Hi, I want a palm-size ducted quadcopter for our online shop: ready to fly, four rotors each in its own ring, for beginners flying in living rooms. Plan on 300,000 a year. Returns kill us on cheap fliers, mostly for parts that come loose in the parcel, craft dead after the first tumble, or a broken propeller that nobody can change. So it must still fly after a level 1 m fall onto a hard floor, be completely off in the parcel, and let the owner change battery or propeller without taking the craft apart. Brushing a wall or a hand sideways mustn't bring a blade into contact.

It goes in our gift tray, whose pocket is 95 x 95 mm and 35 mm deep. Keep it under 26 g with battery. It runs on one 3.7 V lithium cell, because we already pack a USB charger for those; the supplier will fit whatever plug you pick. Hovering should take about 5.5 W and last 0.08 hours, just short of five minutes. Flat out, each rotor should lift 0.1 N. The 2.4 GHz handset should reach 25 m. I'd like it to look like a little jet in our red and black, with colours that don't scratch off, and beginners must be able to tell front from back in a dim room.

Factory cost should be 7 dollars or less for the craft with its battery, handset excluded. Our contract factory has die casting, stamping, a toolroom, plastic and rubber moulding, thermoforming, printing and painting, board assembly and hand soldering, and CNC milling and turning. Its suppliers cover motors of all kinds, gears, bearings, cells, connectors, springs, magnets, fasteners, carbon sheet and packaging. Tell me what you'd build and where it's weak.

**Design reasoning**

**What the tray, the floor and the battery ask**

Three loads matter. Flight is light: 0.1 N up at each rotor. A jammed rotor puts the motor's stall torque into its joints. The fall is the hard one: at the 26 g limit, 0.026 x 9.81 x 1 = 0.26 J has to go somewhere. Four rotors at 0.1 N lift 0.4 N, against 0.26 N of weight at that limit, so there is thrust to climb and steer.

**Four rings in a square pocket**

The rotors can sit at the corners or at the middles of the sides. I take rings 37.5 mm across outside. In a plus layout filling the 95 mm pocket, the shafts stand 28.75 mm from the centre, which leaves a free circle of 10 mm radius in the middle. At the corners, with shafts 23.75 mm from each middle plane, the craft is only 85 mm wide and the free circle has a radius of 14.8 mm. The electronics go there, and the 10 mm gaps between neighbouring rings take the ribs and the canopy's supports. Corners win.

Like rotors lie on a diagonal: clockwise front left and rear right, anticlockwise on the other two. Their torques cancel, and speeding up one diagonal turns the craft.

**Direct drive with brushed motors**

A geared motor could turn a slower, larger propeller, but each rotor would need a gear pair and a second shaft with its bearings. A brushless motor needs six switches; a brushed one that turns one way needs one. At 7 dollars that settles it: four 6 x 15 mm brushed coreless motors, with the propeller straight on the 0.8 mm shaft.

The motor gives 0.8 mN m per ampere and its winding has 1.5 ohm. I estimate 33,000 rpm and 0.5 mN m at full throttle. That needs 3,456 rad/s x 0.0008 + 0.62 A x 1.5 = 3.7 V, just what the cell has. The 0.62 A slightly exceeds the motor's 0.6 A rating, so full throttle is for bursts. Hover is near 24,000 rpm and 0.36 A.

The propeller is 31.4 mm across with four blades, about 1 mm clear of its ring. The blades run more than 2 mm below the rim and 3 mm above the lower edge, so a wall or a hand at the side meets the ring first.

**One moulding that guards, holds and lands**

A flat frame with clip-on guards means more joints to come loose in a parcel. A circuit board stretched out to the motors would span over 53 mm and take every crash through its solder. I mould rings, struts, motor sockets, feet and battery cradle as one frame in PP, which bends further than ABS before it breaks and is lighter: 0.9 against 1.05 g/cm³.

The motor sockets reach the floor and are the feet. Three struts join each socket to its ring, 2.2 mm wide, tapering from 2.2 mm deep at the socket to 1.8 mm at the ring. They are the landing springs. I estimate 2 mm of give in the 1 m fall; the cradle's lowest face is 5.2 mm up, so it stays off the floor. The cell's lead hangs to about 2.3 mm and may just touch, but it is soft.

At 300,000 a year a straight-pull mould pays, so everything on the frame is laid out to open up and down without slides. The cradle's strap and tongues lie clear of the roof ribs in plan, so that the mould can reach them from above.

**Friction in the right order**

Screws at motors and propellers would add cost, and glue would stop repairs. Both are press fits, and the propeller must let go first. The socket's closed ring narrows from 5.90 to 5.85 mm round the 6 mm can, which makes it 0.125 mm tight on average, and 0.085 mm at its loosest. For that loosest ring I estimate 70 N of grip and 35 N after the plastic relaxes; the tightest takes some 140 N to press in. A ring from 5.95 to 5.89 mm would keep only some 17 N at its loosest, which might let the motor go first. The propeller's 0.75 mm bore grips over 2.4 mm and should pull off at about 18 N. At 0.4 mm radius that is 18 x 0.4 = 7 mN m, against 2.5 A x 0.8 = 2 mN m from a stalled motor. These bores are held to ±0.04 and ±0.03 mm, so the tightest propeller, 0.08 mm tight instead of 0.05, needs 18 x 0.08 / 0.05 = 29 N, still under the loosest ring's 35 N. The loosest propeller, 0.02 mm tight, holds 7 x 0.02 / 0.05 = 2.8 mN m, still above the stalled motor's 2.

**Cell, plug and currents**

Hover takes 4 x 0.36 + 0.04 for the electronics = 1.48 A, or 5.5 W. The controller lets 85% of a 150 mAh cell be used, which gives 0.85 x 0.15 / 1.48 = 0.086 h; stopping at 80% would give 0.081 h, with almost no margin. A 100 mAh cell would give 0.057 h, which is too short.

With one rotor jammed at full throttle the cell gives 2.5 + 3 x 0.62 + 0.04 = 4.4 A, inside its 4.5 A. The controller holds standing motors to 45% duty, so four starting together draw 4 x 0.45 x 2.47 + 0.04 = 4.49 A. Those sums are at 3.7 V; a freshly charged cell, at 4.2 V, would give 4.2 / 3.7 times as much, some 5 A, in both cases and pass its limit. So on a full cell the controller scales its duty by 3.7 / 4.2 = 0.88, which keeps both under 4.5 A on paper. A start has almost nothing to spare, so its 45% must come down, say to 40% for 4.0 A, and that is to be tested. A common 2 A plug is too small even for full throttle, so I use a BT2.0 pair rated 9 A. It is also the only switch: unplugged, the craft is dead.

The cell, 23 x 15 x 7 mm, slides in from the rear under the centre, with 0.3 mm free at each side and 0.6 mm above for swelling. Two sprung tongues catch its rear edge. A fingertip passes between them to push it home, and between the front stops to push it out. It sits 1.8 mm forward to balance the plug and tail.

**Board and leads**

The flight board is a 0.8 mm FR4 diamond whose sides follow the rings, on four posts at the standard 25.5 mm hole square, with 1.4 mm screws. It carries blue lights at the nose and a red one at the tail. The radio uses a 30 mm wire, a quarter wave at 2.4 GHz.

Motor leads run from the socket's foot through a hook under one strut to solder holes in the board. Motor plugs would add four pairs, so there are none. The supply leads, 1.1 mm thick, are pinched in 0.95 mm slots at the rear, which keeps a tug off their solder.

**A jet in two colours**

Paint needs masks and scratches. I use two ABS mouldings, coloured through: a red shell over a black liner that shows as cockpit and scoops, joined by three melted studs. The shell snaps onto two side pegs and sits astride a third at the nose; the liner's tail leg stops it rocking. Its edges stay outside the rings, so propellers lift out with the canopy on.

**Assembly and service**

Feed each motor's leads through its socket and press the can down to its ledge with the foot on the bench. Add the board and its screws, then hook and solder the leads. Check each motor's direction, and press on the matching propeller with the motor's end cap supported. Rubber feet would have to go on after that, as they would give under the press. Stake the canopy halves together and snap them on. Slide in the cell, plug it in last for a trial run, and unplug it before packing. A failed motor needs a soldering iron.

**Check against the brief**

- Tray pocket: met, 85 x 85 x 30 mm, with 5 mm of depth left for the rubber feet.
- Mass under 26 g: to be weighed. I rate it at 21.5 g; my piece-by-piece estimate adds up to 23.2 g. Rubber feet 4.6 mm across and up to 5 mm high would add some 0.4 g, for 23.6 g in all.
- 3.7 V single cell: met, with one LiPo cell. Your USB charger needs a matching BT2.0 end and a current that suits 150 mAh; please tell me what it gives.
- 5.5 W and 0.08 h in hover: to be tested; worked out at 5.5 W and 0.086 h, with little margin. The rubber feet's 0.4 g would leave 0.086 x (23.2 / 23.6)^1.5 = 0.084 h, at 5.6 W. With 80% of the cell's charge instead of 85%, that would be 0.084 x 80 / 85 = 0.079 h, which is too short; if the cell can't give its 85%, it and its cradle must grow.
- 0.1 N a rotor: to be tested; estimated at 0.103 N with the full 3.7 V at the motor. If the cell sags below that, the propeller or the winding must change.
- 1 m fall: missed, and the weakest spot. I estimate 41 MPa along a strut and 60 MPa in its root corner, over PP's 30 MPa at rest. Roots may whiten or stay bent. Stiffer struts would give less and pass a harder blow to the board and cell. The motors stand on the feet, so the struts don't cushion them. Rubber feet must take half the struts' energy, for 41 / √2 = 29 MPa, within the tray's spare 5 mm and held by their shape, as glue hardly sticks to PP. The corners would still see 60 / √2 = 42 MPa and need rounder roots; drops must show whether both together are enough. Still to be worked out are the rubber's height and hardness, how it locks into a foot that three slots already cut into, and a root radius that leaves the motor leads their room. The model that follows has neither the rubber feet nor the rounder roots.
- Blades clear from the side: to be tested. The rings cover the blades' whole height, but a hard push on the 0.8 mm wall could close the 1 mm gap; how far it bends is to be worked out, and the wall thickened if a blade touches. The rings are open above and below, so a finger can still get in there. Grilles would cost more than the 3% of thrust to spare, so the box and the leaflet must warn to keep fingers, hair and eyes away from the rings and to unplug before touching a propeller. Whether that is enough stays open until you tell me the youngest user's age.
- Off in the parcel: met, with the plug apart.
- Nothing loose in the parcel: to be tested. I estimate that the cell's catch lets go at 5 N, some 110 times the cell's weight, and the canopy at 4 N, some 200 times its own.
- Battery and propeller changes: to be tested. Both are meant to come out with the rest in place. The doubts are the 10 mm finger gap behind the cell and the propeller pull. The loosest sockets keep 35 N on paper and must be shown to hold against the tightest propeller's 29 N.
- 25 m reach: to be tested.
- Jet look in lasting red and black: met.
- Front from back in a dim room: to be tested. The blue and red lights sit on the board, under the canopy's nose and tail. If the coloured ABS hides them, it needs windows there, which aren't in the model.
- 300,000 a year: not shown yet. The process suits it, as the frame, canopy and propellers are all moulded. The 11 leads soldered to each board by hand are the slow step: 3.3 million joints a year, for which the factory must work out its benches.
- 7 dollars: not costed; parts and labour must be priced before tooling is ordered. Brushed motors, direct drive, soldered leads, a slide-free frame mould and unpainted parts serve it. There is no fuse either; the cell's protection circuit is the last limit.

I won't release the craft until rubber feet and rounder roots have brought it through the 1 m fall.

design.py (build123d, millimetres) builds the pieces and their assembly, and ends with product, the parts list, where each made piece names the folder of its shop programs. Its other words: bodies: what moves as one, the first standing still; joins: how the copies of a body hold; joints: a tree, each at 0 in the pose drawn; cables: drawn only; order: each copy with the way it comes from, and how far; show: about six seconds of the product at work; set: formed after fitting; yearly: how many are made in a year; spec: the ratings, loads, sizes and flows of such a product; drives: what moves each axis; balances: it walks, flies, swims or balances; tolerances: datums, sizes and fits that matter, by piece. Part 1 of 2:

FILE: design.py
"""Mini ducted quadcopter: four coreless motors in a one-piece frame, under a jet-shaped canopy. The nose points to +y."""

import functools
import math

from build123d import *


# Rotors
ARM = 23.75  # each shaft from both middle planes
ROTORS = {"front left": (-1, 1, 61), "front right": (1, 1, 31), "rear right": (1, -1, 89), "rear left": (-1, -1, 16)}  # side, end, blade angle
LEAD_IN = 0.3  # chamfer at the mouths of bores and pilot holes

# Ducts
DUCT_R, THROAT_R = 18.75, 16.75
DUCT_BOTTOM, DUCT_TOP, DUCT_WALL, DUCT_DRAFT = 15, 24, 0.8, 0.1
BELL_W, BELL_H, BELL_R, BELL_TOP_R = 0.85, 1.8, 3, 0.8  # the inlet's flare
LIP_H, LIP_TOP_R, LIP_UNDER_R, LIP_ROOT_R = 1, 0.6, 0.4, 1.5
RIM_Z = DUCT_TOP - 0.7  # the widest line of the lip

# Struts and wire hooks, along and across a strut
STRUTS, STRUT_W, STRUT_EDGE = 3, 2.2, 0.25
STRUT_H, STRUT_END_H = 2.2, 1.8  # at the socket and at the duct: the struts are the landing springs, and give 2 mm in a fall of 1 m
STRUT_TOP = DUCT_BOTTOM + STRUT_H
STRUT_END = THROAT_R + DUCT_WALL / 3
LEAD_STRUT = 240  # direction of the strut that carries the leads, in the front right duct
MARK_D, MARK_AT, MARK_DEPTH = 1.8, 14.8, 0.1  # ejector marks
EYE, EYE_ROUND = [(2.3, 0), (9.85, 0), (9, 2.9), (4.3, 2.9), (2.3, 2.2)], 0.7  # the widened strut round the hook's window
WINDOW_FROM, WINDOW_TO, WINDOW_BACK, WINDOW_SIDE, WINDOW_ROUND = 5, 7.4, -0.4, 2.2, 0.3
HOOK_W, HOOK_TIP = 1.6, 1.75
HOOK_GAP, HOOK_T, HOOK_NIB = 0.8, 0.7, 0.35
KEEL_FULL, KEEL_END = 7.6, 12  # the hook's back runs on as a keel, which gives the strut back what the window takes

# Motor sockets, which are also the feet
SOCKET_R = 3.9
GRIP_BORE = 5.9  # at the mouth, for the 6 mm can of a 615 motor: the closed ring, 5.85 at its foot, holds it with 70 N even at its widest, and half of that once relaxed
GRIP_LIMIT = 0.04  # either way on the socket's bore: the widest ring still grips the can
LEG_BORE = 5.7  # the bore closes in by its draft, so that each of the three legs under the ring bends out up to 0.15 and steadies the can
SEAT_Z, LEDGE_R, SOCKET_DRAFT = 3, 2.3, 0.13
FOOT_R, FOOT_T, FOOT_ROUND, FOOT_INNER = 2.3, 1, 1, 1.4
SLOT_W, SLOT_TOP, SLOT_FROM, SLOT_ROUND, SLOT_DRAFT = 3.2, 13.2, 1.5, 1, 0.6

# Ribs, posts and pegs
RAIL_X, RAIL_T, BRIDGE_X, REAR_BAR_Y = 8.6, 1.2, (15.2, 18.3), -25.4
DECK_Z, DECK_T, RIB_T, RIB_DRAFT, SHUT_OFF, WELL_HALF = 17, 0.8, 1, 0.6, 3, 27
GUSSET_FOOT = 1.2  # the slope that eases each rib into its gusset
GUSSET_R = DUCT_R + (RIM_Z - DECK_Z - GUSSET_FOOT) * math.tan(math.radians(SHUT_OFF))
WELL_R, BRIDGE_R = GUSSET_R + GUSSET_FOOT, DUCT_R + 0.35
MOUNT = 25.5 / math.sqrt(2)  # the standard 25.5 mm square of such boards, turned 45 degrees
POSTS = [(MOUNT, 0), (0, MOUNT), (-MOUNT, 0), (0, -MOUNT)]
POST_D, PILOT_D, BOARD_Z = 3.2, 1.1, 18.5
PEG_D, PEG_TIP, PEG_CHAMFER = 1.3, 23, 0.2
NOSE_PEG_TIP, SHOULDER_D, SHOULDER_END = 22.2, 2.2, 20.45  # each peg stands on a shoulder that ends just short of the canopy
COMB_W, COMB_TOP, COMB_SLOT, COMB_Z = 6, 20.6, 0.95, 19.6  # on the rear bar: its two slots pinch the supply leads and keep a pull off their solder

# Cell and cradle
CELL_W, CELL_L, CELL_H, CELL_EDGE = 15, 23, 7, 1.2  # the 150 mAh pack over all, its protection circuit included
CELL_Y = 1.8  # the cell lies forward of the middle, against the weight of plug and tail
CELL_PLAY, CELL_SWELL = 0.3, 0.6  # room at each side of a new cell, and over it
CELL_Z, CELL_REAR = DUCT_BOTTOM - CELL_SWELL - CELL_H, CELL_Y - CELL_L / 2
WAY_HALF, RAIL_OUT = CELL_W / 2 + CELL_PLAY, RAIL_X + RAIL_T / 2
FRONT_RIB_Y, ROOF_RIB_Y, REAR_RIB_Y = 13.8, 6.8, -13.4  # before, over and behind the cell
ROOF_X = 3  # two lengthwise ribs are the roof that the cell slides along
RIB_CLEAR, WAY_OVER = 0.7, 0.1  # strap and tongues keep clear of the ribs in plan, so that the mould forms them from above
STOP_X = 5.5  # the two front stops leave a gap, through which a fingertip pushes the cell out
MOUTH_FROM, MOUTH_L, MOUTH_FLARE = 0, 3.4, 27  # the side walls open by 1.5 toward the rear, and leave the cell's tail free to pinch
STRAP_W, STRAP_T = 4.4, 0.7
TONGUE_X, TONGUE_T, TONGUE_END_T, TONGUE_END, TONGUE_CORNER = 5, 2.2, 1.3, -12.6, 0.9  # a fingertip passes between the two tongues
TONGUE_ROOT, STRAP_Y = ROOF_RIB_Y - RIB_CLEAR, ROOF_RIB_Y + RIB_CLEAR + STRAP_W / 2
BARB_H, BARB_LAND, BARB_ROUND, BARB_LEAD, BARB_RAMP = 1.8, 0.4, 0.4, 30, 55  # the cell goes in over the lead and out over the ramp, at about 5 N

# Propellers: about 10.5 g of thrust each at full throttle, 33,000 rpm, together 1.8 times the craft's weight; it hovers at about 24,000 rpm
BLADES, PROP_R, HUB_R, BORE_D = 4, 15.7, 3.6, 0.75
BORE_LIMIT = 0.03  # either way on the bore: the hub is 0.02 to 0.08 tight on its shaft
GRIP_L, GUIDE_D = 2.4, 0.85  # the boss grips only this far: it takes a set, holds some 7 mN m, and pulls off at 18 N, long before the motor moves
BORE_DEPTH, NECK_D, NECK_L = 4.6, 0.5, 0.5  # the shaft's end stops on the neck under the pinhole, which keeps the hub 0.4 off the motor
TIP_LEAD, TIP_ROUND = 15.45, 0.5  # where the tip meets the leading edge
HUB_Z, SKIRT_H, DOME_H, HUB_WALL, BOSS_R, HUB_DRAFT, HOLLOW_H = 18.4, 3, 2.8, 0.9, 1.25, 0.1, 3.7
BLADE_Z, BLADE_EDGE, CAMBER, THICKEST_AT = 1.55, 0.4, 0.05, 0.55
BLADE_GAP_AT = 55  # degrees from a blade to the gap before the next
# radius, leading edge, trailing edge, rise from edge to edge (a pitch of 20 mm), thickness; as thin as PP fills
BLADE_ROWS = [(1.9, 1.9, -1.55, 2.1, 0.95), (4.9, 3.95, -1.4, 2.4, 0.9), (7.6, 4.5, -1.2, 2.2, 0.85), (11.5, 4, -0.95, 1.45, 0.8), (16, 2.75, -0.65, 0.75, 0.75)]

# Canopy: a red shell over a black liner. They are two mouldings, each with its own gate dimple and a wall's step between them.
WALL, SKIN, LINING = 0.95, 1.1, 1.2  # square to a surface, and upright on the hull for shell and liner; as thin as ABS fills
EDGE_R = DUCT_R + 0.6  # the canopy's edges follow the ducts
HULL_HALF, HULL_BASE, HULL_TOP = 12, 13, 32  # the block that the fuselage is shaped from
# y on the middle plane, sweep, crest height, fall of the flank
NOSE_ROWS = [(27.5, 0, 21.8, 0.18), (17.5, 0.15, 24.9, 0.3), (8, 0.42, 28.5, 0.65)]
BROW_ROW = (6.8, 0.42, 28.9, 0.65)  # a short, steeper facet leads from the nose up to the cheeks
# y, sweep, crest height, shoulder x, shoulder height, fall of the flank
BODY_ROWS = [(*BROW_ROW[:2], 27.3, 3, 26.95, 0.65), (2, 0.1, 27.6, 4.7, 26.85, 0.65), (-8, 0, 27.5, 4.3, 26.4, 0.72), (-19, 0, 26.5, 3.1, 25.3, 0.78), (-32, 0, 24.7, 1.9, 23.7, 0.8)]
# y, top height, half width of the top, half width, height of the edge
SPINE_ROWS = [(2.5, 30, 1.9, 5, 27.5), (-8.6, 29.2, 1.3, 4, 27.3), (-19, 28, 0.8, 3.1, 26.3), (-32, 26.1, 0.5, 1.95, 24.7)]
SPINE_ROUND, SPINE_PITCH = 0.6, 6
SPINE_BREAK, SPINE_FALL = (0, -0.1, 29.9), 27  # the spine's front turns down to the cockpit
SPINE_HOLLOW = [(-2.3, -2.6), (-1.5, -13.5), (1.5, -13.5), (2.3, -2.6)]  # cored out from below
CHEEK_REAR = -2  # the cheeks run this far in under the pods
COCKPIT = (0, 5, 23.8), 12.3, 5.5  # centre, half length, radius
PANEL = (14.3, -5, 6.8), 36, 18  # the bulge behind each wing: centre, half length, radius
WING_TIP, WING_ROUND, WING_CORNER = 21.6, 1.1, 1
WING_TOP, WING_TIP_Z, WING_BOW, WING_ARC = 25.3, 23.7, 55, 30
TAB_TOP, TAB_BOTTOM, TAB_HALF, TAB_END_HALF, TAB_ROUND, TAB_FLARE, PEG_HOLE = 22.2, 14.4, 2.85, 2.2, 0.8, 0.25, 1.55
STUB_W, SLIT_W = 1.1, 0.75  # each tab is a stub that stands on its peg, between two prongs that snap under it
JAW_THROAT, JAW_MOUTH, JAW_PLAY, JAW_LAND = 0.65, 1.9, 0.1, 0.2  # each prong springs a good 0.3: the canopy goes straight on at about 7 N, and comes off at 4, 200 times its weight
NOSE_TIP, NOSE_CORNER, CORNER_R = (0, 26.6), (4.6, 25.35), 0.3
TAIL_TIP, TAIL_CORNER, FLANK_CORNER, FLANK_END = (0, -30.7), (2.05, -30.2), (4.55, -26.4), (2.1, -28.1)
PANEL_EDGE, PANEL_GAP = [(18.9, -5.3), (17.9, -1.9), (16.5, 1.1), (14.8, 2.55), (13.3, 2.8), (11.5, 2.2), (9.4, 0.2)], 0.15
POD_FRONT = (5.4, 4.1, 27.4), (9.45, 1.8, 24.95)  # the foot of the step, from the cockpit to the wing
POD_CORNER, POD_TIP, POD_ROOT = (7.85, -8.6), (5.3, -10.9), (3.95, -7.4)
POD_STEP, STEP_LEAN = 0.45, 35
HORN_TIP, HORN_NOTCH, HORN_TAIL, HORN_ROOT = (2.2, 2.2, 29.8), (4.95, -1.25, 28.3), (4.2, -8, 28.05), (1.6, 0.6)
HORN_STEP = (4, -8, 27.5), (1.15, 0.6, 29.8)  # the foot of the step between horn and spine
COCKPIT_EDGE = [(0, 17.2), (2, 16.7), (3.5, 14.7), (4.7, 11.5), (5.1, 7.9), (5.2, 4), (5.1, 1.5), HORN_NOTCH[:2]]
RIM_HEIGHTS, RIM_SLOPE = [25.5, 25.2, 25.35, 25.7, 26.5, 27.4, 28, 28.1], 45  # the foot of the bevel round the cockpit, at each point of its edge
FLANGE = [(0, 18.4), (2.7, 17.6), (4.5, 15.1), (5.6, 11.7), (6.2, 6), (6.6, 2.5)]  # the liner's rim round the cockpit
VENTS, VENT_HALF, VENT_REAR, VENT_PITCH, VENT_SWEEP = 4, 1.65, 20.3, 1.15, 0.5
VENT_FLOOR, VENT_DEPTH, VENT_FALL = 0.35, 0.4, 0.4
DIMPLE_D, DIMPLE_DEPTH, PIP_D, SPINE_DIMPLE = 1.5, 0.2, 0.8, (0, -15.4, 28.45)
NOSE_LEG_Y, NOSE_LEG_W, NOSE_LEG_BOTTOM, FORK_MOUTH, TAIL_LEG_L = 21.2, 4.4, 15.8, 2.6, 2.6
STUDS = [(5.6, -4, 23.7), (-5.6, -4, 23.7), (0, -22, 23.8)]  # x, y, underside of the liner's boss
STUD_D, STUD_L, STUD_PLAY, STUD_HEAD_D, STUD_HEAD_H, STUD_BOSS_D = 1.2, 2.85, 0.25, 2.3, 0.6, 3.3

# Flight board and its screws
BOARD_EDGE_R, BOARD_TAIL = DUCT_R + 0.55, -23.5
BOARD_T, BOARD_TIP, BOARD_CORNER, BOARD_HOLE = 0.8, 20.2, 2, 1.8
SCREW_D, SCREW_L, SCREW_POINT, SCREW_HEAD_D, SCREW_HEAD_H = 1.4, 4, 1.1, 2.7, 1.15
SUPPLY_PAD, ANTENNA_PAD, HOLE_PLAY = (1.3, -13.3), (3.6, 13.6), 0.1
MOTOR_PAD_AT, MOTOR_PAD_SIDES = 20.9, (-1, 0.6)  # along and across the lead strut: minus, plus

# Coreless motor 615, from its base
MOTOR_D, MOTOR_L, SHAFT_D, SHAFT_OUT = 6, 15, 0.8, 5
CAN_WALL, CAN_END, TUBE_D, TUBE_FROM = 0.3, 0.5, 1.9, 4.4
BUSH_D, BUSH_L, BUSH_PLAY = 1.4, 1.2, 0.04
MAGNET_D, MAGNET_FROM, MAGNET_L = 4.1, 4.7, 9.5
COIL_D, COIL_BORE, COIL_FROM, COIL_L = 5.1, 4.4, 3.4, 10.4
COMMUTATOR_D, COMMUTATOR_FROM, COMMUTATOR_DISC = 1.4, 1.5, 0.7
CAP_D, CAP_FLANGE, CAP_FLOOR, CAP_H, CAP_BORE = 5.7, 0.6, 1.1, 2.9, 4.4
BRUSH_T, BRUSH_W, BRUSH_Z, BRUSH_ROOT, BRUSH_TIP = 0.15, 0.5, 2, 1.6, 0.6
TORQUE_PER_AMP, WINDING_OHMS, RATED_AMPS, FREE_RPM = 0.0008, 1.5, 0.6, 45000  # 0.36 A in hover, at 70% duty; 0.62 A at full throttle
CELL_VOLTS, CELL_AMPS = 3.7, 4.5
STALL_AMPS = CELL_VOLTS / WINDING_OHMS
START_DUTY = 0.45  # the most that the controller gives a standing motor; it rises to full as the rotor gathers speed

# Leads, and the BT2.0 plug pair under the tail
LEAD_D, LEAD_BEND, LEAD_EXIT, LEAD_GAP = 0.5, 1.65, 0.95, 0.1
SUPPLY_D, SUPPLY_BEND, CELL_TAB_X, ANTENNA_L = 1.1, 3.55, 3, 30  # the supply leads are 24 AWG in silicone
PIN_PITCH, PIN_D, PIN_L, PLUG_W, PLUG_H, PLUG_IN, KEY = 2, 1, 3.4, 4.9, 2.6, 4.2, 0.8
SHROUD_W, SHROUD_H, SHROUD_L, PLUG_OUT = 6.1, 3.8, 7.6, 4.6
GROOVE_W, GROOVE_DEPTH, GROOVES = 0.5, 0.25, 3  # finger grips on both halves
SHROUD_Y, SHROUD_Z = -26.2, COMB_Z - 2 * SUPPLY_BEND
LOOP_Y, LOOP_Z = -13.9, 6.4  # the middle of the loop in which the cell's 30 mm lead is stowed

OVER = 1  # how far a cutting or joining body runs past what it meets
UP, DOWN, FORWARD, BACK = (0, 0, 1), (0, 0, -1), (0, 1, 0), (0, -1, 0)
ON_FLOOR = (Align.CENTER, Align.CENTER, Align.MIN)


def polar(radius, angle):
    return radius * math.cos(math.radians(angle)), radius * math.sin(math.radians(angle))


def on_lead_strut(side, end, along, across, z, origin=ARM):
    """A place (or, with origin 0, a direction) given along and across the strut that carries a motor's leads."""
    (ax, ay), (bx, by) = polar(along, LEAD_STRUT), polar(across, LEAD_STRUT + 90)
    return side * (origin + ax + bx), end * (origin + ay + by), z


def turned(points):
    """The solid that an outline of (radius, z) sweeps about z."""
    with BuildPart() as solid:
        with BuildSketch(Plane.XZ):
            Polygon(*points, align=None)
        revolve(axis=Axis.Z)
    return solid.part


def upright(sketch, bottom=HULL_BASE, top=HULL_TOP):
    """A plan drawn up from bottom to top."""
    with BuildPart() as prism:
        with BuildSketch(Plane.XY.offset(bottom)):
            add(sketch)
        extrude(amount=top - bottom, dir=(0, 0, 1))
    return prism.part


def facet(points):
    return Face(Wire.make_polygon(points))


# ---------------------------------------------------------------- frame

DUCT_PLACES = [(side * ARM, end * ARM) for side, end, _ in ROTORS.values()]


def duct_core(bottom):
    """All that lies inside the middle of a duct's wall."""
    return turned([(0, bottom), (STRUT_END, bottom), (STRUT_END + DUCT_DRAFT, DUCT_TOP - BELL_H), (DUCT_R - LIP_TOP_R, RIM_Z + DUCT_DRAFT), (0, RIM_Z + DUCT_DRAFT)])


def socket_bore():
    """The motor's room: lead-in, the ring's grip, the legs, the ledge, and the hollow of the foot."""
    grip = GRIP_BORE / 2
    return turned([(0, FOOT_T), (FOOT_INNER, FOOT_T), (LEDGE_R, SEAT_Z), (LEG_BORE / 2, SEAT_Z), (grip, STRUT_TOP - 2 * LEAD_IN), (grip + LEAD_IN, STRUT_TOP), (0, STRUT_TOP)])


def socket_slot():
    """One of the three openings between a socket's legs, facing +x."""
    with BuildPart() as slot:
        with BuildSketch(Plane.YZ.offset(SLOT_FROM)) as side:
            Trapezoid(SLOT_W, SLOT_TOP, 90 - SLOT_DRAFT, align=(Align.CENTER, Align.MIN))
            fillet(side.vertices().group_by(Axis.Y)[-1], SLOT_ROUND)
        extrude(amount=SOCKET_R)
    return slot.part


def hook_window():
    """The window over a wire hook, with its strut along x."""
    with BuildPart() as window:
        with BuildSketch(Plane.XY.offset(DUCT_BOTTOM - HOOK_GAP)):
            with Locations((WINDOW_FROM, WINDOW_BACK)):
                RectangleRounded(WINDOW_TO - WINDOW_FROM, WINDOW_SIDE - WINDOW_BACK, WINDOW_ROUND, align=Align.MIN)
        extrude(amount=HOOK_GAP + STRUT_H)
    return window.part


def strut_height(radius):
    return STRUT_H + (STRUT_END_H - STRUT_H) * (radius - LEDGE_R) / (STRUT_END - LEDGE_R)


def strut():
    """A strut along x, deepest at the socket, where it bends most."""
    with BuildPart() as beam:
        for radius in (LEDGE_R, STRUT_END):
            with BuildSketch(Plane.YZ.offset(radius)) as section:
                with Locations((0, DUCT_BOTTOM)):
                    Rectangle(STRUT_W, strut_height(radius), align=(Align.CENTER, Align.MIN))
                chamfer(section.vertices().group_by(Axis.Y)[-1], STRUT_EDGE)
        loft(ruled=True)
        with Locations((MARK_AT, 0, DUCT_BOTTOM + strut_height(MARK_AT) - MARK_DEPTH)):
            Cylinder(MARK_D / 2, STRUT_H, align=ON_FLOOR, mode=Mode.SUBTRACT)
    return beam.part


def lead_eye():
    """The widened root of the lead strut, along x."""
    with BuildPart() as eye:
        with BuildSketch(Plane.XY.offset(DUCT_BOTTOM)) as plan:
            Polygon(*EYE, align=None)
            fillet(plan.vertices().group_by(Axis.Y)[-1], EYE_ROUND)
        extrude(amount=STRUT_H)
        split(bisect_by=Plane((LEDGE_R, 0, STRUT_TOP), z_dir=(STRUT_H - STRUT_END_H, 0, STRUT_END - LEDGE_R)), keep=Keep.BOTTOM)
    return eye.part


def wire_hook():
    """The hook under the window and the keel that it hangs on, with its strut along x."""
    floor, back = DUCT_BOTTOM - HOOK_GAP, -STRUT_W / 2
    with BuildPart() as hook:
        with BuildSketch(Plane.YZ.offset((WINDOW_FROM + WINDOW_TO) / 2)):
            Polygon((back, DUCT_BOTTOM), (back, floor - HOOK_T), (HOOK_TIP, floor - HOOK_T), (HOOK_TIP, floor), (HOOK_TIP - HOOK_NIB, floor + HOOK_NIB),
                    (HOOK_TIP - 2 * HOOK_NIB, floor), (WINDOW_BACK, floor), (WINDOW_BACK, DUCT_BOTTOM), align=None)
        extrude(amount=HOOK_W / 2, both=True)
        with BuildSketch(Plane.XZ.offset(-back)):
            Polygon((LEDGE_R, DUCT_BOTTOM), (LEDGE_R, floor - HOOK_T), (KEEL_FULL, floor - HOOK_T), (KEEL_END, DUCT_BOTTOM), align=None)
        extrude(amount=WINDOW_BACK - back, dir=FORWARD)
    return hook.part


def duct():
    """The front right duct about its own axis, with struts, motor socket and wire hook."""
    beam, bore, slots, window, eye, hook = strut(), socket_bore(), socket_slot(), hook_window(), lead_eye(), wire_hook()
    with BuildPart() as unit:
        with PolarLocations(0, STRUTS):
            add(beam)
        with Locations(Rot(0, 0, LEAD_STRUT)):
            add(eye)
            add(window, mode=Mode.SUBTRACT)
            add(hook)

        # the wall and its bell-mouthed lip
        outside = THROAT_R + DUCT_WALL
        with BuildSketch(Plane.XZ) as wall:
            corners = {(THROAT_R, DUCT_TOP - BELL_H): BELL_R, (THROAT_R + BELL_W, DUCT_TOP): BELL_TOP_R, (DUCT_R, DUCT_TOP): LIP_TOP_R,
                       (DUCT_R, DUCT_TOP - LIP_H): LIP_UNDER_R, (outside, DUCT_TOP - BELL_H - LIP_H / 2): LIP_ROOT_R}  # corner: its radius
            Polygon((THROAT_R - DUCT_DRAFT, DUCT_BOTTOM), *corners, (outside - DUCT_DRAFT, DUCT_BOTTOM), align=None)
            for corner, radius in corners.items():
                fillet(wall.vertices().sort_by_distance((*corner, 0))[0], radius)
        revolve(axis=Axis.Z)

        # the socket: a ring on three legs that close into a foot
        with BuildSketch(Plane.XZ) as socket:
            Polygon((0, 0), (FOOT_R, 0), (SOCKET_R - SOCKET_DRAFT, SEAT_Z - FOOT_T), (SOCKET_R, DUCT_BOTTOM), (SOCKET_R, STRUT_TOP), (0, STRUT_TOP), align=None)
            fillet(socket.vertices().filter_by(lambda v: v.X > 0 and v.Y < SEAT_Z), FOOT_ROUND)
        revolve(axis=Axis.Z)
        add(bore, mode=Mode.SUBTRACT)
        with PolarLocations(0, STRUTS):
            add(slots, mode=Mode.SUBTRACT)
    return unit.part


def well():
    """The open room between the ducts, above the ribs."""
    round_duct = turned([(0, DECK_Z), (WELL_R, DECK_Z), (GUSSET_R, DECK_Z + GUSSET_FOOT), (DUCT_R, RIM_Z), (0, RIM_Z)])
    with BuildPart() as room:
        with BuildSketch(Plane.XY.offset(DECK_Z)):
            Rectangle(2 * WELL_HALF, 2 * WELL_HALF)
        extrude(amount=RIM_Z - DECK_Z, taper=-SHUT_OFF)
        with Locations(DUCT_PLACES):
            add(round_duct, mode=Mode.SUBTRACT)
    return room.part


def cell_way(rear, front, inner=None):
    """The room that the cell passes through between two places in y, open at the top: its whole width, or what lies right of inner."""
    lean = (RIM_Z - CELL_Z) * math.tan(math.radians(RIB_DRAFT))
    left = -WAY_HALF if inner is None else inner
    with BuildPart() as room:
        with BuildSketch(Plane.XZ.offset(-rear + WAY_OVER)):
            Polygon((left, CELL_Z), (WAY_HALF, CELL_Z), (WAY_HALF + lean, RIM_Z), (left - lean, RIM_Z), align=None)
        extrude(amount=front - rear + 2 * WAY_OVER, dir=FORWARD)
    return room.part


def cell_ways():
    """The rooms over the strap and over both tongues."""
    over_tongue = cell_way(TONGUE_END, TONGUE_ROOT, TONGUE_X - WAY_OVER)
    return [cell_way(STRAP_Y - STRAP_W / 2, STRAP_Y + STRAP_W / 2), over_tongue, over_tongue.mirror(Plane.YZ)]


def cradle_side():
    """The right-hand side of the cradle, before the cell's way is cut: wall, front stop, flared mouth and the root of the tongue."""
    floor, front = CELL_Z - STRAP_T, FRONT_RIB_Y + RAIL_T / 2
    wall = rib(RAIL_X, (MOUTH_FROM + front) / 2, RAIL_T, front - MOUTH_FROM, bottom=floor)
    stop = rib((STOP_X + RAIL_OUT) / 2, FRONT_RIB_Y, RAIL_OUT - STOP_X, RAIL_T, bottom=floor)
    root = rib((TONGUE_X + RAIL_OUT) / 2, (MOUTH_FROM + TONGUE_ROOT) / 2, RAIL_OUT - TONGUE_X, TONGUE_ROOT - MOUTH_FROM, bottom=CELL_Z - TONGUE_T)
    flare = rib(RAIL_T / 2, (OVER - MOUTH_L) / 2, RAIL_T, MOUTH_L + OVER, bottom=CELL_Z)
    with BuildPart() as side:
        add([wall, stop, root])
        with Locations(Location((WAY_HALF - WAY_OVER, MOUTH_FROM), MOUTH_FLARE)):
            add(flare)
    return side.part


def cell_tongue():
    """The right-hand catch under the cell. Its barb touches the pouch's rounded edge and keeps the cell against the stops."""
    root, top = (MOUTH_FROM + TONGUE_ROOT) / 2, CELL_Z + BARB_H
    foot = CELL_REAR + CELL_EDGE * (1 - math.tan(math.radians(BARB_RAMP / 2)))
    crest = foot - BARB_H / math.tan(math.radians(BARB_RAMP))
    lead_end = top - (crest - BARB_LAND - TONGUE_END) * math.tan(math.radians(BARB_LEAD))
    with BuildPart() as tongue:
        with BuildSketch(Plane.YZ.offset(TONGUE_X)) as side:
            Polygon((root, CELL_Z), (foot, CELL_Z), (crest, top), (crest - BARB_LAND, top), (TONGUE_END, lead_end), (TONGUE_END, CELL_Z - TONGUE_END_T / 2),
                    (foot, CELL_Z - TONGUE_END_T), (MOUTH_FROM, CELL_Z - TONGUE_T), (root, CELL_Z - TONGUE_T), align=None)
            fillet(side.vertices().group_by(Axis.Y)[-1], BARB_ROUND)
        extrude(amount=WAY_HALF - TONGUE_X, dir=(1, 0, 0))
        split(bisect_by=Plane((TONGUE_X + TONGUE_CORNER, TONGUE_END, 0), z_dir=(1, 1, 0)))
    return tongue.part


def lead_comb():
    """The upstand on the rear bar, with a slot for each supply lead."""
    with BuildPart() as comb:
        with BuildSketch(Plane.XY.offset(DECK_Z)):
            with Locations((0, REAR_BAR_Y)):
                Rectangle(COMB_W, RAIL_T)
        extrude(amount=COMB_TOP - DECK_Z, taper=RIB_DRAFT)
        with BuildSketch(Plane.XZ.offset(-REAR_BAR_Y)):
            with Locations([(side * SUPPLY_PAD[0], COMB_TOP) for side in (-1, 1)]):
                SlotCenterToCenter(2 * (COMB_TOP - COMB_Z), COMB_SLOT, rotation=90)
                Rectangle(SUPPLY_D, SUPPLY_D, rotation=45)  # lead-in
        extrude(amount=RAIL_T, both=True, mode=Mode.SUBTRACT)
    return comb.part


def rib(x, y, length, width, top=RIM_Z, bottom=DUCT_BOTTOM, draft=RIB_DRAFT):
    """An upright wall that narrows downward."""
    with BuildPart() as wall:
        with BuildSketch(Plane.XY.offset(top)):
            with Locations((x, y)):
                Rectangle(length, width)
        extrude(amount=bottom - top, taper=draft)
    return wall.part


@functools.cache
def make_frame():
    one_duct, inside, open_room, ways = duct(), duct_core(DUCT_BOTTOM - OVER), well(), cell_ways()
    right_side, right_tongue, comb = cradle_side(), cell_tongue(), lead_comb()
    # ribs from duct to duct; they rise under the lips as gussets
    ties = [rib(side * RAIL_X, 0, RAIL_T, 2 * MOUNT) for side in (-1, 1)]
    ties += [rib(side * x, 0, RIB_T, ARM) for side in (-1, 1) for x in BRIDGE_X]
    ties += [rib(0, y, 2 * RAIL_X - RAIL_T, RIB_T) for y in (MOUNT, REAR_BAR_Y)]
    ties += [rib(0, FRONT_RIB_Y, 2 * RAIL_X, RAIL_T), rib(0, REAR_RIB_Y, 2 * RAIL_X, RIB_T)]
    # ribs over the cell and out to the posts
    bars = [rib(0, ROOF_RIB_Y, 2 * RAIL_X, RIB_T, DECK_Z)]
    bars += [rib(side * ROOF_X, (ROOF_RIB_Y + REAR_RIB_Y) / 2, RIB_T, ROOF_RIB_Y - REAR_RIB_Y, DECK_Z) for side in (-1, 1)]
    bars += [rib(side * (RAIL_X + MOUNT) / 2, 0, MOUNT - RAIL_X, RIB_T, DECK_Z) for side in (-1, 1)]
    bars += [rib(0, (a + b) / 2, RIB_T, a - b, DECK_Z) for a, b in ((MOUNT, FRONT_RIB_Y), (REAR_RIB_Y, REAR_BAR_Y))]
    cradle = [right_side, right_side.mirror(Plane.YZ), rib(0, STRAP_Y, 2 * RAIL_OUT, STRAP_W, bottom=CELL_Z - STRAP_T)]
    with BuildPart() as frame:
        with Locations((ARM, ARM)):
            add(one_duct)
        mirror(about=Plane.YZ)
        mirror(about=Plane.XZ)
        with BuildPart():
            add(ties + bars + cradle)

            # side bridges
            with BuildSketch(Plane.XY.offset(DECK_Z - DECK_T)):
                with GridLocations(sum(BRIDGE_X), 0, 2, 1):
                    Rectangle(BRIDGE_X[1] - BRIDGE_X[0], ARM)
                with Locations(DUCT_PLACES):
                    Circle(BRIDGE_R, mode=Mode.SUBTRACT)
            extrude(amount=DECK_T + GUSSET_FOOT)
            add(open_room, mode=Mode.SUBTRACT)
            with Locations(DUCT_PLACES):
                add(inside, mode=Mode.SUBTRACT)

            # the cell's way, the tongues that keep it against the stops, and the comb for the leads
            add(ways, mode=Mode.SUBTRACT)
            add([right_tongue, right_tongue.mirror(Plane.YZ), comb])

            # canopy pegs
            for tip, angle in ((PEG_TIP, 0), (NOSE_PEG_TIP, 90), (PEG_TIP, 180)):
                with BuildPart(Plane((0, 0, DECK_Z), z_dir=(*polar(1, angle), 0)).offset(MOUNT)) as peg:
                    Cylinder(PEG_D / 2, tip - MOUNT, align=ON_FLOOR)
                    chamfer(peg.edges().filter_by(GeomType.CIRCLE).sort_by_distance((0, 0, DECK_Z))[-1], PEG_CHAMFER)
                    Cylinder(SHOULDER_D / 2, SHOULDER_END - MOUNT, align=ON_FLOOR)

            # board posts
            with Locations([(x, y, DUCT_BOTTOM) for x, y in POSTS]):
                Cylinder(POST_D / 2, BOARD_Z - DUCT_BOTTOM, align=ON_FLOOR)
            with Locations([(x, y, BOARD_Z) for x, y in POSTS]):
                CounterSinkHole(PILOT_D / 2, PILOT_D / 2 + LEAD_IN, BOARD_Z - DUCT_BOTTOM, 90)
    return frame.part


# ---------------------------------------------------------------- propellers


def camber_point(row, share, hand, lift=0):
    """A point of a blade's middle surface, a share of the way from the trailing to the leading edge."""
    radius, lead, trail, rise, _ = row
    bow = 4 * CAMBER * (lead - trail) * share * (1 - share)
    return Vector(radius, hand * (trail + share * (lead - trail)), BLADE_Z + (share - 0.5) * rise + bow + lift)


def blade_section(row, hand):
    top, bottom = ([camber_point(row, share, hand, way * t / 2) for share, t in ((0, BLADE_EDGE), (THICKEST_AT, row[4]), (1, BLADE_EDGE))] for way in (1, -1))
    with BuildLine() as outline:
        ThreePointArc(*top)
        Line(top[2], bottom[2])
        ThreePointArc(*bottom[::-1])
        Line(bottom[0], top[0])
    return Face(outline.wire())


def hub_hollow():
    """The ring-shaped room between the hub's boss and its skirt."""
    with BuildPart() as room:
        with BuildSketch(Plane.XZ) as section:
            skirt = HUB_R - HUB_WALL
            Polygon((BOSS_R, 0), (skirt, 0), (skirt - HUB_DRAFT, HOLLOW_H), (BOSS_R + HUB_DRAFT, SKIRT_H + DOME_H - HUB_WALL), align=None)
            fillet(section.vertices().sort_by(Axis.Y)[-2:], LEAD_IN)
        revolve(axis=Axis.Z)
    return room.part


def hub_bore():
    """Lead-in, guide, the shaft's seat, the neck that stops it, and the pinhole that lets the air out."""
    bore, guide, neck, step, top = BORE_D / 2, GUIDE_D / 2, NECK_D / 2, (BORE_D - NECK_D) / 2, SKIRT_H + DOME_H
    seat = BORE_DEPTH - GRIP_L
    return turned([(0, 0), (bore + LEAD_IN, 0), (guide, 2 * LEAD_IN), (guide, seat - LEAD_IN), (bore, seat), (bore, BORE_DEPTH - step / 2), (neck, BORE_DEPTH + step / 2),
                   (neck, BORE_DEPTH + NECK_L), (bore, BORE_DEPTH + NECK_L + step), (bore, top), (0, top)])


def propeller(hand):
    """hand 1 turns anticlockwise from above, -1 clockwise; the curved edge leads."""
    sections, hollow, bore = [blade_section(row, hand) for row in BLADE_ROWS], hub_hollow(), hub_bore()
    with BuildPart() as blade:
        loft(sections)
        with BuildSketch() as plan:  # the squared tip with its eased corners
            _, lead, trail, *_ = BLADE_ROWS[-1]
            Polygon((0, hand * (trail - PROP_R / 2)), (PROP_R, hand * trail), (TIP_LEAD, hand * lead), (0, hand * (lead + PROP_R * 2 / 3)), align=None)
            fillet(plan.vertices().sort_by(Axis.X)[-2:], TIP_ROUND)
        extrude(amount=SKIRT_H + DOME_H, dir=(0, 0, 1), mode=Mode.INTERSECT)
    with BuildPart() as prop:
        with BuildSketch(Plane.XZ):
            with Locations((0, SKIRT_H)):
                Ellipse(HUB_R, DOME_H)
            Rectangle(HUB_R, SKIRT_H, align=Align.MIN)
            Rectangle(2 * HUB_R, 2 * (SKIRT_H + DOME_H), align=Align.MIN, mode=Mode.INTERSECT)
        add(revolve(axis=Axis.Z, mode=Mode.PRIVATE), rotation=(0, 0, hand * BLADE_GAP_AT))
        with PolarLocations(0, BLADES):
            add(blade.part)
        add([hollow, bore], mode=Mode.SUBTRACT)
    return prop.part


@functools.cache
def make_clockwise_propeller():
    return propeller(-1)


@functools.cache
def make_anticlockwise_propeller():
    return propeller(1)


# ---------------------------------------------------------------- canopy


@functools.cache
def hull(lift=0):
    """The faceted fuselage: the face on which shell and liner meet, raised by lift."""
    def section(y, sweep, ridge, fall):
        x, z = ridge[-1]
        top = [*ridge, (HULL_HALF, z - fall * (HULL_HALF - x))]
        return facet([(x, y + sweep * x, z) for x, z in [(0, HULL_BASE), *[(x, z + lift) for x, z in top], (HULL_HALF, HULL_BASE)]])

    *nose, brow = [section(y, sweep, [(0, crest)], fall) for y, sweep, crest, fall in (*NOSE_ROWS, BROW_ROW)]
    body = [section(y, sweep, [(0, crest), (x, z)], fall) for y, sweep, crest, x, z, fall in BODY_ROWS]
    with BuildPart() as solid:
        loft(nose)
        loft([nose[-1], brow])
        loft(body)
        mirror(about=Plane.YZ)
    return solid.part


def spindle(centre, half_length, radius, wall=0):
    """An ellipsoid about a line along y."""
    with BuildPart() as solid:
        Sphere(radius - wall, rotation=(0, 90, 0))
        scale(by=(1, (half_length - wall) / (radius - wall), 1))
    return Pos(centre) * solid.part


@functools.cache
def wing(wall=0):
    """Both wings, arched from tip to tip and from edge to edge, turning down into the tabs."""
    tip, high, low = WING_TIP - wall, WING_TIP_Z - wall * 0.85, HULL_BASE - OVER
    with BuildPart() as solid:
        with BuildSketch(Plane.XZ) as front:
            with BuildLine():
                ThreePointArc((-tip, high), (0, WING_TOP - wall), (tip, high))
                Polyline((tip, high), (tip + TAB_FLARE, low), (-tip - TAB_FLARE, low), (-tip, high))
            make_face()
            fillet(front.vertices().group_by(Axis.Y)[-1], WING_ROUND - wall * 0.8)
        axis = Axis((0, 0, WING_TOP - WING_BOW), (1, 0, 0))
        revolve(front.sketch.rotate(axis, -WING_ARC / 2), axis, WING_ARC)
    return solid.part


def mirrored(points):
    return [(-x, y) for x, y in reversed(points) if x]


def shell_plan():
    """The red shell from above, with the cockpit's window."""
    tip, (spine_y, _, _, spine_x, _) = WING_TIP + TAB_FLARE, SPINE_ROWS[1]
    with BuildSketch() as plan:
        with BuildLine():
            Polyline((0, TAIL_CORNER[1]), NOSE_TIP, NOSE_CORNER, (ARM / 2, NOSE_CORNER[1]), (tip, PANEL_EDGE[0][1] + ARM / 2), (tip, PANEL_EDGE[0][1]), PANEL_EDGE[0])
            Spline(PANEL_EDGE)
            Polyline(PANEL_EDGE[-1], POD_CORNER, POD_TIP, HORN_TAIL[:2], (spine_x, spine_y), TAIL_CORNER, (0, TAIL_CORNER[1]))
        make_face()
        with Locations((ARM, ARM), (ARM, -ARM)):
            Circle(EDGE_R, mode=Mode.SUBTRACT)
        fillet(plan.vertices().group_by(Axis.X)[-1], WING_CORNER)
        for corner in (NOSE_CORNER, POD_TIP):
            fillet(plan.vertices().sort_by_distance((*corner, 0))[0], CORNER_R)
        mirror(about=Plane.YZ)
        with BuildLine() as tail:
            ThreePointArc(TAIL_CORNER, TAIL_TIP, *mirrored([TAIL_CORNER]))
            Line(TAIL_CORNER, *mirrored([TAIL_CORNER]))
        make_face(tail.edges())
        with BuildLine() as window:
            Spline(mirrored(COCKPIT_EDGE) + COCKPIT_EDGE)
            horn = [COCKPIT_EDGE[-1], HORN_TIP[:2], HORN_ROOT]
            Polyline(horn + mirrored(horn))
        make_face(window.edges(), mode=Mode.SUBTRACT)
    return plan.sketch


def liner_plan():
    """The black liner from above."""
    inward = [(-1, 0), (-1, 0), (-1, -0.5), (0, -1), (0, -1), (0.5, -1), (0.7, -0.7)]
    panel = [(x + dx * PANEL_GAP, y + dy * PANEL_GAP) for (x, y), (dx, dy) in zip(PANEL_EDGE, inward)]
    tail = [panel[0], (panel[0][0], FLANK_CORNER[1]), FLANK_CORNER, FLANK_END]
    with BuildSketch() as plan:
        with BuildLine():
            Spline(mirrored(FLANGE) + FLANGE)
            for side in (list, mirrored):
                Line(side([FLANGE[-1], panel[-1]]))
                Spline(side(panel))
            Polyline(tail + mirrored(tail))
        make_face()
        with Locations((ARM, -ARM), (-ARM, -ARM)):
            Circle(EDGE_R, mode=Mode.SUBTRACT)
    return plan.sketch


def spine():
    """The three-faced back that tapers to the tail."""
    sections = []
    for y, top, flat, half, edge in SPINE_ROWS:
        out = half + OVER, edge - OVER * (top - edge) / (half - flat)
        with BuildSketch(Plane.XZ.offset(-y)) as section:
            Polygon((-out[0], HULL_BASE), (out[0], HULL_BASE), out, (flat, top), (-flat, top), (-out[0], out[1]), align=None)
            fillet(section.vertices().group_by(Axis.Y)[-1], SPINE_ROUND)
        sections.append(section.sketch.face())
    with BuildPart() as back:
        loft(sections)
        split(bisect_by=Plane(SPINE_BREAK, z_dir=(0, *polar(1, 90 - SPINE_FALL))), keep=Keep.BOTTOM)
    return back.part


def bevel(a, b):
    """The plane through a and b that leans to their right by the angle of a step."""
    along = (Vector(b) - Vector(a)).normalized()
    left = Vector(-along.Y, along.X, 0).normalized()
    rise = Vector(UP) * math.cos(math.radians(STEP_LEAN)) - left * math.sin(math.radians(STEP_LEAN))
    return Plane(a, x_dir=along, z_dir=rise.cross(along))


def pod():
    """The right-hand pod, a step above the cheek, and its horn over the cockpit's rear."""
    tip, notch, tail = Vector(HORN_TIP), Vector(HORN_NOTCH), Vector(HORN_TAIL)
    roof = Plane(tip, z_dir=(tail - tip).cross(notch - tip))
    (inner, front, _), (outer, _, _) = POD_FRONT
    with BuildSketch() as pod_plan:
        Polygon((inner - OVER, front + 2 * OVER), (outer, front + 2 * OVER), (outer, POD_TIP[1] - OVER), (POD_TIP[0], POD_TIP[1] - OVER), POD_ROOT, align=None)
    with BuildSketch() as horn_plan:
        Polygon((0, tip.Y + OVER), (notch.X, tip.Y + OVER), (notch.X, notch.Y), (tail.X + PANEL_GAP, tail.Y - OVER), (0, tail.Y - OVER), align=None)
    raised, pod_prism, horn_prism = hull(SKIN + POD_STEP), upright(pod_plan.sketch), upright(horn_plan.sketch, WING_TOP)
    with BuildPart() as solid:
        add(raised)
        add(pod_prism, mode=Mode.INTERSECT)
        split(bisect_by=bevel(*POD_FRONT), keep=Keep.BOTTOM)
        with BuildPart():
            add(horn_prism)
            split(bisect_by=roof, keep=Keep.BOTTOM)
            split(bisect_by=bevel(*HORN_STEP), keep=Keep.BOTTOM)
    return solid.part


def cockpit_bevel():
    """What the bevel takes off the right-hand rim of the cockpit's window."""
    edge = Edge.make_spline([(x, y, 0) for x, y in mirrored(COCKPIT_EDGE) + COCKPIT_EDGE])
    inside, rise = PANEL_GAP, math.tan(math.radians(RIM_SLOPE))
    sections = []
    for (x, y), z in zip(COCKPIT_EDGE, RIM_HEIGHTS):
        foot, out = Vector(x, y, z), Vector(UP).cross(edge.tangent_at(Vector(x, y, 0)))
        sections.append(facet([foot + out * across + Vector(UP) * up for across, up in ((-inside, -inside * rise), (WALL, WALL * rise), (-inside, 2 * WALL))]))
    with BuildPart() as cut:
        loft(sections)
    return cut.part


def on_nose(y, depth):
    """(y, z) at a depth under the crest of the nose."""
    (y0, _, z0, _), (y1, _, z1, _) = NOSE_ROWS[:2]
    return y, z0 + SKIN + (z1 - z0) * (y0 - y) / (y0 - y1) - depth


def vents():
    """Chevron louvres sunk into the nose."""
    front = NOSE_ROWS[0][0]
    teeth = [on_nose(VENT_REAR + (k + share) * VENT_PITCH, depth) for k in range(VENTS) for share, depth in ((0.1, VENT_FLOOR + VENT_DEPTH), (1, VENT_FLOOR))]
    with BuildPart() as cut:
        with BuildSketch(Plane.YZ):
            Polygon(on_nose(VENT_REAR - VENT_DEPTH / 2, -OVER), *teeth, on_nose(front, VENT_FLOOR), on_nose(front, -OVER), align=None)
        way = Vector(1, VENT_SWEEP, -VENT_FALL)
        extrude(amount=VENT_HALF * way.length, dir=way)
        mirror(about=Plane.YZ)
    return cut.part


def dimple():
    """The hollow round a pin gate, with the gate's pip in it; z = 0 is the surface."""
    pip, floor, above = -DIMPLE_DEPTH / 4, -DIMPLE_DEPTH, 2 * DIMPLE_DEPTH
    return turned([(0, pip), (PIP_D / 2, pip), (PIP_D / 2, floor), ((DIMPLE_D - DIMPLE_DEPTH) / 2, floor), (DIMPLE_D / 2 + DIMPLE_DEPTH, above), (0, above)])


@functools.cache
def under_shell():
    """All that lies under the red shell."""
    with BuildSketch() as hollow:
        Polygon(*SPINE_HOLLOW, align=None)
    bodies, back, prism = [hull(), spindle(*COCKPIT), wing(WALL)], spine(), upright(hollow.sketch, WING_TOP)
    with BuildPart() as room:
        with Locations((0, 0, -SKIN)):
            add(back)
        add(prism, mode=Mode.INTERSECT)
        add(bodies)
    return room.part


@functools.cache
def under_liner():
    """All that lies under the black liner."""
    bodies, panel = [hull(-LINING), spindle(*COCKPIT, WALL)], spindle(*PANEL, WALL)
    with BuildPart() as room:
        add(bodies)
        add([panel, panel.mirror(Plane.YZ)])
    return room.part


@functools.cache
def shell_skin():
    """The red shell without what hangs under it."""
    cheeks, wings, back, right_pod, louvres, gate = hull(SKIN), wing(), spine(), pod(), vents(), dimple()
    outline, room, rim = upright(shell_plan()), under_shell(), cockpit_bevel()
    with BuildPart() as skin:
        add(cheeks)
        split(bisect_by=Plane.XZ.offset(-CHEEK_REAR), keep=Keep.BOTTOM)
        add([wings, back, right_pod, right_pod.mirror(Plane.YZ)])
        add(outline, mode=Mode.INTERSECT)
        add(room, mode=Mode.SUBTRACT)
        add(louvres, mode=Mode.SUBTRACT)
        add([rim, rim.mirror(Plane.YZ)], mode=Mode.SUBTRACT)
        with Locations(Location(SPINE_DIMPLE, (SPINE_PITCH, 0, 0))):
            add(gate, mode=Mode.SUBTRACT)

        # the tabs narrow to their prongs
        with BuildSketch(Plane.YZ.offset(MOUNT)) as spare:
            Polygon((-3 * TAB_HALF, TAB_TOP), (-3 * TAB_HALF, 0), (3 * TAB_HALF, 0), (3 * TAB_HALF, TAB_TOP), (TAB_HALF, TAB_TOP),
                    (TAB_END_HALF, TAB_BOTTOM), (-TAB_END_HALF, TAB_BOTTOM), (-TAB_HALF, TAB_TOP), align=None)
            fillet(spare.vertices().filter_by(lambda v: abs(v.X) < 2 * TAB_HALF), TAB_ROUND)
        trim = extrude(amount=PEG_TIP - MOUNT, dir=(1, 0, 0), mode=Mode.PRIVATE)
        add([trim, trim.mirror(Plane.YZ)], mode=Mode.SUBTRACT)
    return skin.part


def peg_jaw():
    """The opening in a tab, about its peg's centre: mouth, throat, the peg's seat, and a slit to each side of the stub."""
    seat, slit, root, end = PEG_D / 2 + JAW_PLAY, STUB_W / 2 + SLIT_W, TAB_TOP - DECK_Z, TAB_BOTTOM - DECK_Z
    throat = JAW_THROAT / 2, -seat - JAW_LAND
    with BuildSketch() as opening:
        Polygon((0, end - OVER), (JAW_MOUTH / 2, end - OVER), (JAW_MOUTH / 2, end), throat, (throat[0], 0), (seat, 0), (slit, PEG_D / 2), (slit, root),
                (STUB_W / 2, root), (STUB_W / 2, PEG_D / 2), (0, PEG_D / 2), align=None)
        fillet(opening.vertices().group_by(Axis.Y)[-1], SLIT_W * 0.45)
        mirror(about=Plane.YZ)
        with BuildSketch():
            Circle(seat)
            split(bisect_by=Plane.XZ)
    return opening.sketch


def nose_leg():
    """The fork that sits astride the frame's nose peg, and the pad that keeps the wall even under the louvres."""
    rear, front, depth = VENT_REAR - WALL, NOSE_CORNER[1], SKIN + VENT_FLOOR + VENT_DEPTH
    leg, inside = rib(0, NOSE_LEG_Y, NOSE_LEG_W, SKIN, WING_TOP, NOSE_LEG_BOTTOM), hull(SKIN / 10)
    with BuildPart() as solid:
        with BuildSketch(Plane.YZ):
            Polygon(on_nose(rear, depth), on_nose(front, depth), (front, WING_TOP), (rear, WING_TOP), align=None)
        extrude(amount=VENT_HALF + WALL, both=True)
        add(leg)
        add(inside, mode=Mode.INTERSECT)
        with BuildSketch(Plane.XZ.offset(-NOSE_LEG_Y)) as fork:
            crotch, mouth = DECK_Z + PEG_D / 2, NOSE_LEG_BOTTOM - PEG_CHAMFER
            Polygon((-FORK_MOUTH / 2, mouth), (FORK_MOUTH / 2, mouth), (PEG_HOLE / 2, DECK_Z - PEG_CHAMFER), (PEG_HOLE / 2, crotch), (-PEG_HOLE / 2, crotch),
                    (-PEG_HOLE / 2, DECK_Z - PEG_CHAMFER), align=None)
            fillet(fork.vertices().group_by(Axis.Y)[-1], PEG_D / 2)
        extrude(amount=SKIN, both=True, mode=Mode.SUBTRACT)
    return solid.part


@functools.cache
def make_canopy_shell(staked=True):
    skin, leg, jaw = shell_skin(), nose_leg(), peg_jaw()
    with BuildPart() as shell:
        add(skin)
        add(leg)
        with BuildSketch(*(Plane((side * (SHOULDER_END + PEG_TIP) / 2, 0, DECK_Z), x_dir=FORWARD, z_dir=(1, 0, 0)) for side in (-1, 1))):
            add(jaw)
        extrude(amount=(PEG_TIP - SHOULDER_END) / 2, both=True, mode=Mode.SUBTRACT)
        # studs that pass through the liner; staking melts their ends into heads
        head_d, head_h = (STUD_HEAD_D, STUD_HEAD_H) if staked else (STUD_D, STUD_HEAD_H * (STUD_HEAD_D / STUD_D) ** 2)
        with Locations(STUDS):
            Cylinder(STUD_D / 2, STUD_L, align=ON_FLOOR)
            Cylinder(head_d / 2, head_h, align=(Align.CENTER, Align.CENTER, Align.MAX))
    return shell.part


@functools.cache
def make_canopy_liner():
    bodies, panel, gate = [hull(), spindle(*COCKPIT)], spindle(*PANEL), dimple()
    outline, room, (centre, _, radius) = upright(liner_plan(), DECK_Z - OVER), under_liner(), COCKPIT
    tail_leg = rib(0, REAR_BAR_Y, LINING, TAIL_LEG_L, WING_TOP, COMB_TOP)  # stands on the frame's comb, between the supply leads
    with BuildPart() as liner:
        add(bodies)
        add([panel, panel.mirror(Plane.YZ)])
        add(outline, mode=Mode.INTERSECT)
        with BuildPart(mode=Mode.SUBTRACT):
            add(room)
            add(tail_leg, mode=Mode.SUBTRACT)
            with Locations(STUDS):
                Cylinder(STUD_BOSS_D / 2, 3 * SKIN, align=ON_FLOOR, mode=Mode.SUBTRACT)
        with Locations(STUDS):
            Cylinder((STUD_D + STUD_PLAY) / 2, 4 * SKIN, align=ON_FLOOR, mode=Mode.SUBTRACT)
        with Locations(Vector(centre) + (0, 0, radius)):
            add(gate, mode=Mode.SUBTRACT)
    return liner.part


# ---------------------------------------------------------------- flight board

MOTOR_PADS = {name: [on_lead_strut(side, end, MOTOR_PAD_AT, across, 0)[:2] for across in MOTOR_PAD_SIDES] for name, (side, end, _) in ROTORS.items()}
SUPPLY_PADS = [(side * SUPPLY_PAD[0], SUPPLY_PAD[1]) for side in (1, -1)]  # plus, minus
LEAD_HOLE, SUPPLY_HOLE = LEAD_D + HOLE_PLAY, SUPPLY_D + HOLE_PLAY

def board_plan():
    """A diamond whose sides follow the ducts, with a tail for the rear light."""
    with BuildSketch() as plan:
        with Locations((0, BOARD_TAIL)):
            Rectangle(2 * BOARD_TIP, BOARD_TIP - BOARD_TAIL, align=(Align.CENTER, Align.MIN))
        with Locations(DUCT_PLACES):
            Circle(BOARD_EDGE_R, mode=Mode.SUBTRACT)
        fillet(plan.vertices(), BOARD_CORNER)
    return plan.sketch


@functools.cache
def make_flight_board():
    outline = board_plan()
    with BuildPart() as board:
        add(outline)
        extrude(amount=BOARD_T)
        with Locations(POSTS):
            Hole(BOARD_HOLE / 2)
        with Locations([pad for pair in MOTOR_PADS.values() for pad in pair] + [ANTENNA_PAD]):
            Hole(LEAD_HOLE / 2)
        with Locations(SUPPLY_PADS):
            Hole(SUPPLY_HOLE / 2)
    return board.part


# ---------------------------------------------------------------- bought parts


def make_board_screw():
    with BuildPart() as screw:
        with BuildSketch(Plane.XZ) as half:
            Polygon((0, -SCREW_L), (SCREW_D / 8, -SCREW_L), (SCREW_D / 2, SCREW_POINT - SCREW_L), (SCREW_D / 2, 0), (SCREW_HEAD_D / 2, 0), (SCREW_HEAD_D / 2, SCREW_HEAD_H), (0, SCREW_HEAD_H), align=None)
            fillet(half.vertices().group_by(Axis.Y)[-1].sort_by(Axis.X)[-1], SCREW_HEAD_H / 2)
        revolve(axis=Axis.Z)
        with BuildSketch(Plane.XY.offset(SCREW_HEAD_H)):  # cross recess
            Rectangle(SCREW_D, SCREW_D / 4)
            Rectangle(SCREW_D / 4, SCREW_D)
        extrude(amount=-SCREW_HEAD_H / 2, mode=Mode.SUBTRACT)
    return screw.part


def sleeve(outside, bore, bottom, length):
    with BuildPart() as tube:
        with BuildSketch(Plane.XY.offset(bottom)):
            Circle(outside / 2)
            Circle(bore / 2, mode=Mode.SUBTRACT)
        extrude(amount=length)
    return tube.part


def make_motor_can():
    """The steel can, with the central tube that carries magnet and bushes."""
    r, inner, end = MOTOR_D / 2, MOTOR_D / 2 - CAN_WALL, MOTOR_L - CAN_END
    return turned([(inner, CAP_FLANGE), (r, CAP_FLANGE), (r, MOTOR_L - CAN_WALL), (inner, MOTOR_L), (BUSH_D / 2, MOTOR_L), (BUSH_D / 2, TUBE_FROM), (TUBE_D / 2, TUBE_FROM), (TUBE_D / 2, end), (inner, end)])


def make_motor_magnet():
    return sleeve(MAGNET_D, TUBE_D, MAGNET_FROM, MAGNET_L)


def make_motor_bush():
    return sleeve(BUSH_D, SHAFT_D + BUSH_PLAY, 0, BUSH_L)


def make_motor_end_cap():
    r, inner = CAP_D / 2, MOTOR_D / 2 - CAN_WALL
    return turned([(0, 0), (r - CAN_WALL / 2, 0), (r, CAN_WALL / 2), (r, CAP_FLANGE), (inner, CAP_FLANGE), (inner, CAP_H), (CAP_BORE / 2, CAP_H), (CAP_BORE / 2, CAP_FLOOR), (0, CAP_FLOOR)])


def make_motor_brush(hand):
    """A spring blade on a post in the end cap. It trails on the commutator, which turns anticlockwise for hand 1 and clockwise for -1."""
    with BuildPart() as brush:
        with Locations((hand * (BRUSH_ROOT - BRUSH_TIP) / 2, (COMMUTATOR_D + BRUSH_T) / 2, BRUSH_Z)):
            Box(BRUSH_ROOT + BRUSH_TIP, BRUSH_T, BRUSH_W, align=ON_FLOOR)
        with Locations((hand * BRUSH_ROOT, (COMMUTATOR_D + BRUSH_T) / 2, CAP_FLOOR)):
            Cylinder(BRUSH_W / 2, BRUSH_Z + BRUSH_W - CAP_FLOOR, align=ON_FLOOR)
    return brush.part


def make_motor_shaft():
    with BuildPart() as shaft:
        with Locations((0, 0, CAP_FLOOR + BUSH_PLAY)):
            Cylinder(SHAFT_D / 2, MOTOR_L + SHAFT_OUT - CAP_FLOOR - BUSH_PLAY, align=ON_FLOOR)
        chamfer(shaft.edges().filter_by(GeomType.CIRCLE), SHAFT_D / 8)
    return shaft.part


def make_motor_commutator():
    """The commutator, the disc that carries the coil, and the collar that takes the thrust."""
    r, bore, top, collar = COMMUTATOR_D / 2, SHAFT_D / 2, COIL_FROM + COMMUTATOR_DISC, TUBE_FROM - BUSH_PLAY
    return turned([(bore, COMMUTATOR_FROM), (r, COMMUTATOR_FROM), (r, COIL_FROM), (COIL_BORE / 2, COIL_FROM), (COIL_BORE / 2, top), (r, top), (r, collar), (bore, collar)])


def make_motor_coil():
    return sleeve(COIL_D, COIL_BORE, COIL_FROM, COIL_L)


def make_cell():
    with BuildPart() as cell:
        Box(CELL_W, CELL_L, CELL_H, align=ON_FLOOR)
        fillet(cell.edges(), CELL_EDGE)
    return cell.part


def keyed(width, height):
    """A section of the plug pair, across y: two chamfered corners let it mate one way only."""
    with BuildSketch() as section:
        Rectangle(width, height)
        chamfer(section.vertices().group_by(Axis.Y)[-1], KEY)
    return section.sketch


def plug_body(length):
    """What the fingers hold of either half, from y = 0 toward +y."""
    outside = keyed(SHROUD_W, SHROUD_H)
    with BuildPart() as body:
        with BuildSketch(Plane.XZ):
            add(outside)
        extrude(amount=-length)
        with Locations((0, length - GROOVES * GROOVE_W - GROOVE_W)):
            with GridLocations(SHROUD_W, 2 * GROOVE_W, 2, GROOVES):
                Box(2 * GROOVE_DEPTH, GROOVE_W, SHROUD_H, mode=Mode.SUBTRACT)
    return body.part


def make_supply_socket():
    """The shroud with two round pins on the board's lead; its mouth is at y = 0 and faces -y."""
    body, nose = plug_body(SHROUD_L), keyed(PLUG_W, PLUG_H)
    with BuildPart() as socket:
        add(body)
        with BuildSketch(Plane.XZ):
            add(nose)
        extrude(amount=-PLUG_IN, mode=Mode.SUBTRACT)
        with BuildSketch(Plane.XZ.offset(-PLUG_IN)):
            with GridLocations(PIN_PITCH, 0, 2, 1):
                Circle(PIN_D / 2)
        extrude(amount=PIN_L)
    return socket.part


def make_cell_plug():
    """The plug on the cell's lead, as it sits in the shroud's mouth at y = 0."""
    body, nose = plug_body(PLUG_OUT), keyed(PLUG_W, PLUG_H)
    with BuildPart() as plug:
        add(body, rotation=(0, 0, 180))
        with BuildSketch(Plane.XZ):
            add(nose)
        extrude(amount=-PLUG_IN)
        chamfer(plug.edges().group_by(Axis.Y)[-1], LEAD_IN)
        with BuildSketch(Plane.XZ.offset(-PLUG_IN)):
            with GridLocations(PIN_PITCH, 0, 2, 1):
                Circle(PIN_D / 2)
        extrude(amount=PLUG_IN, mode=Mode.SUBTRACT)
    return plug.part


# ---------------------------------------------------------------- leads

BOARD_TOP = BOARD_Z + BOARD_T
MOUTH_Y = SHROUD_Y + SHROUD_L


def lead(d, colour, *points):
    return {"d": d, "finish": f"{colour} plastic", "through": [["frame", list(place), list(way)] for place, way in points]}
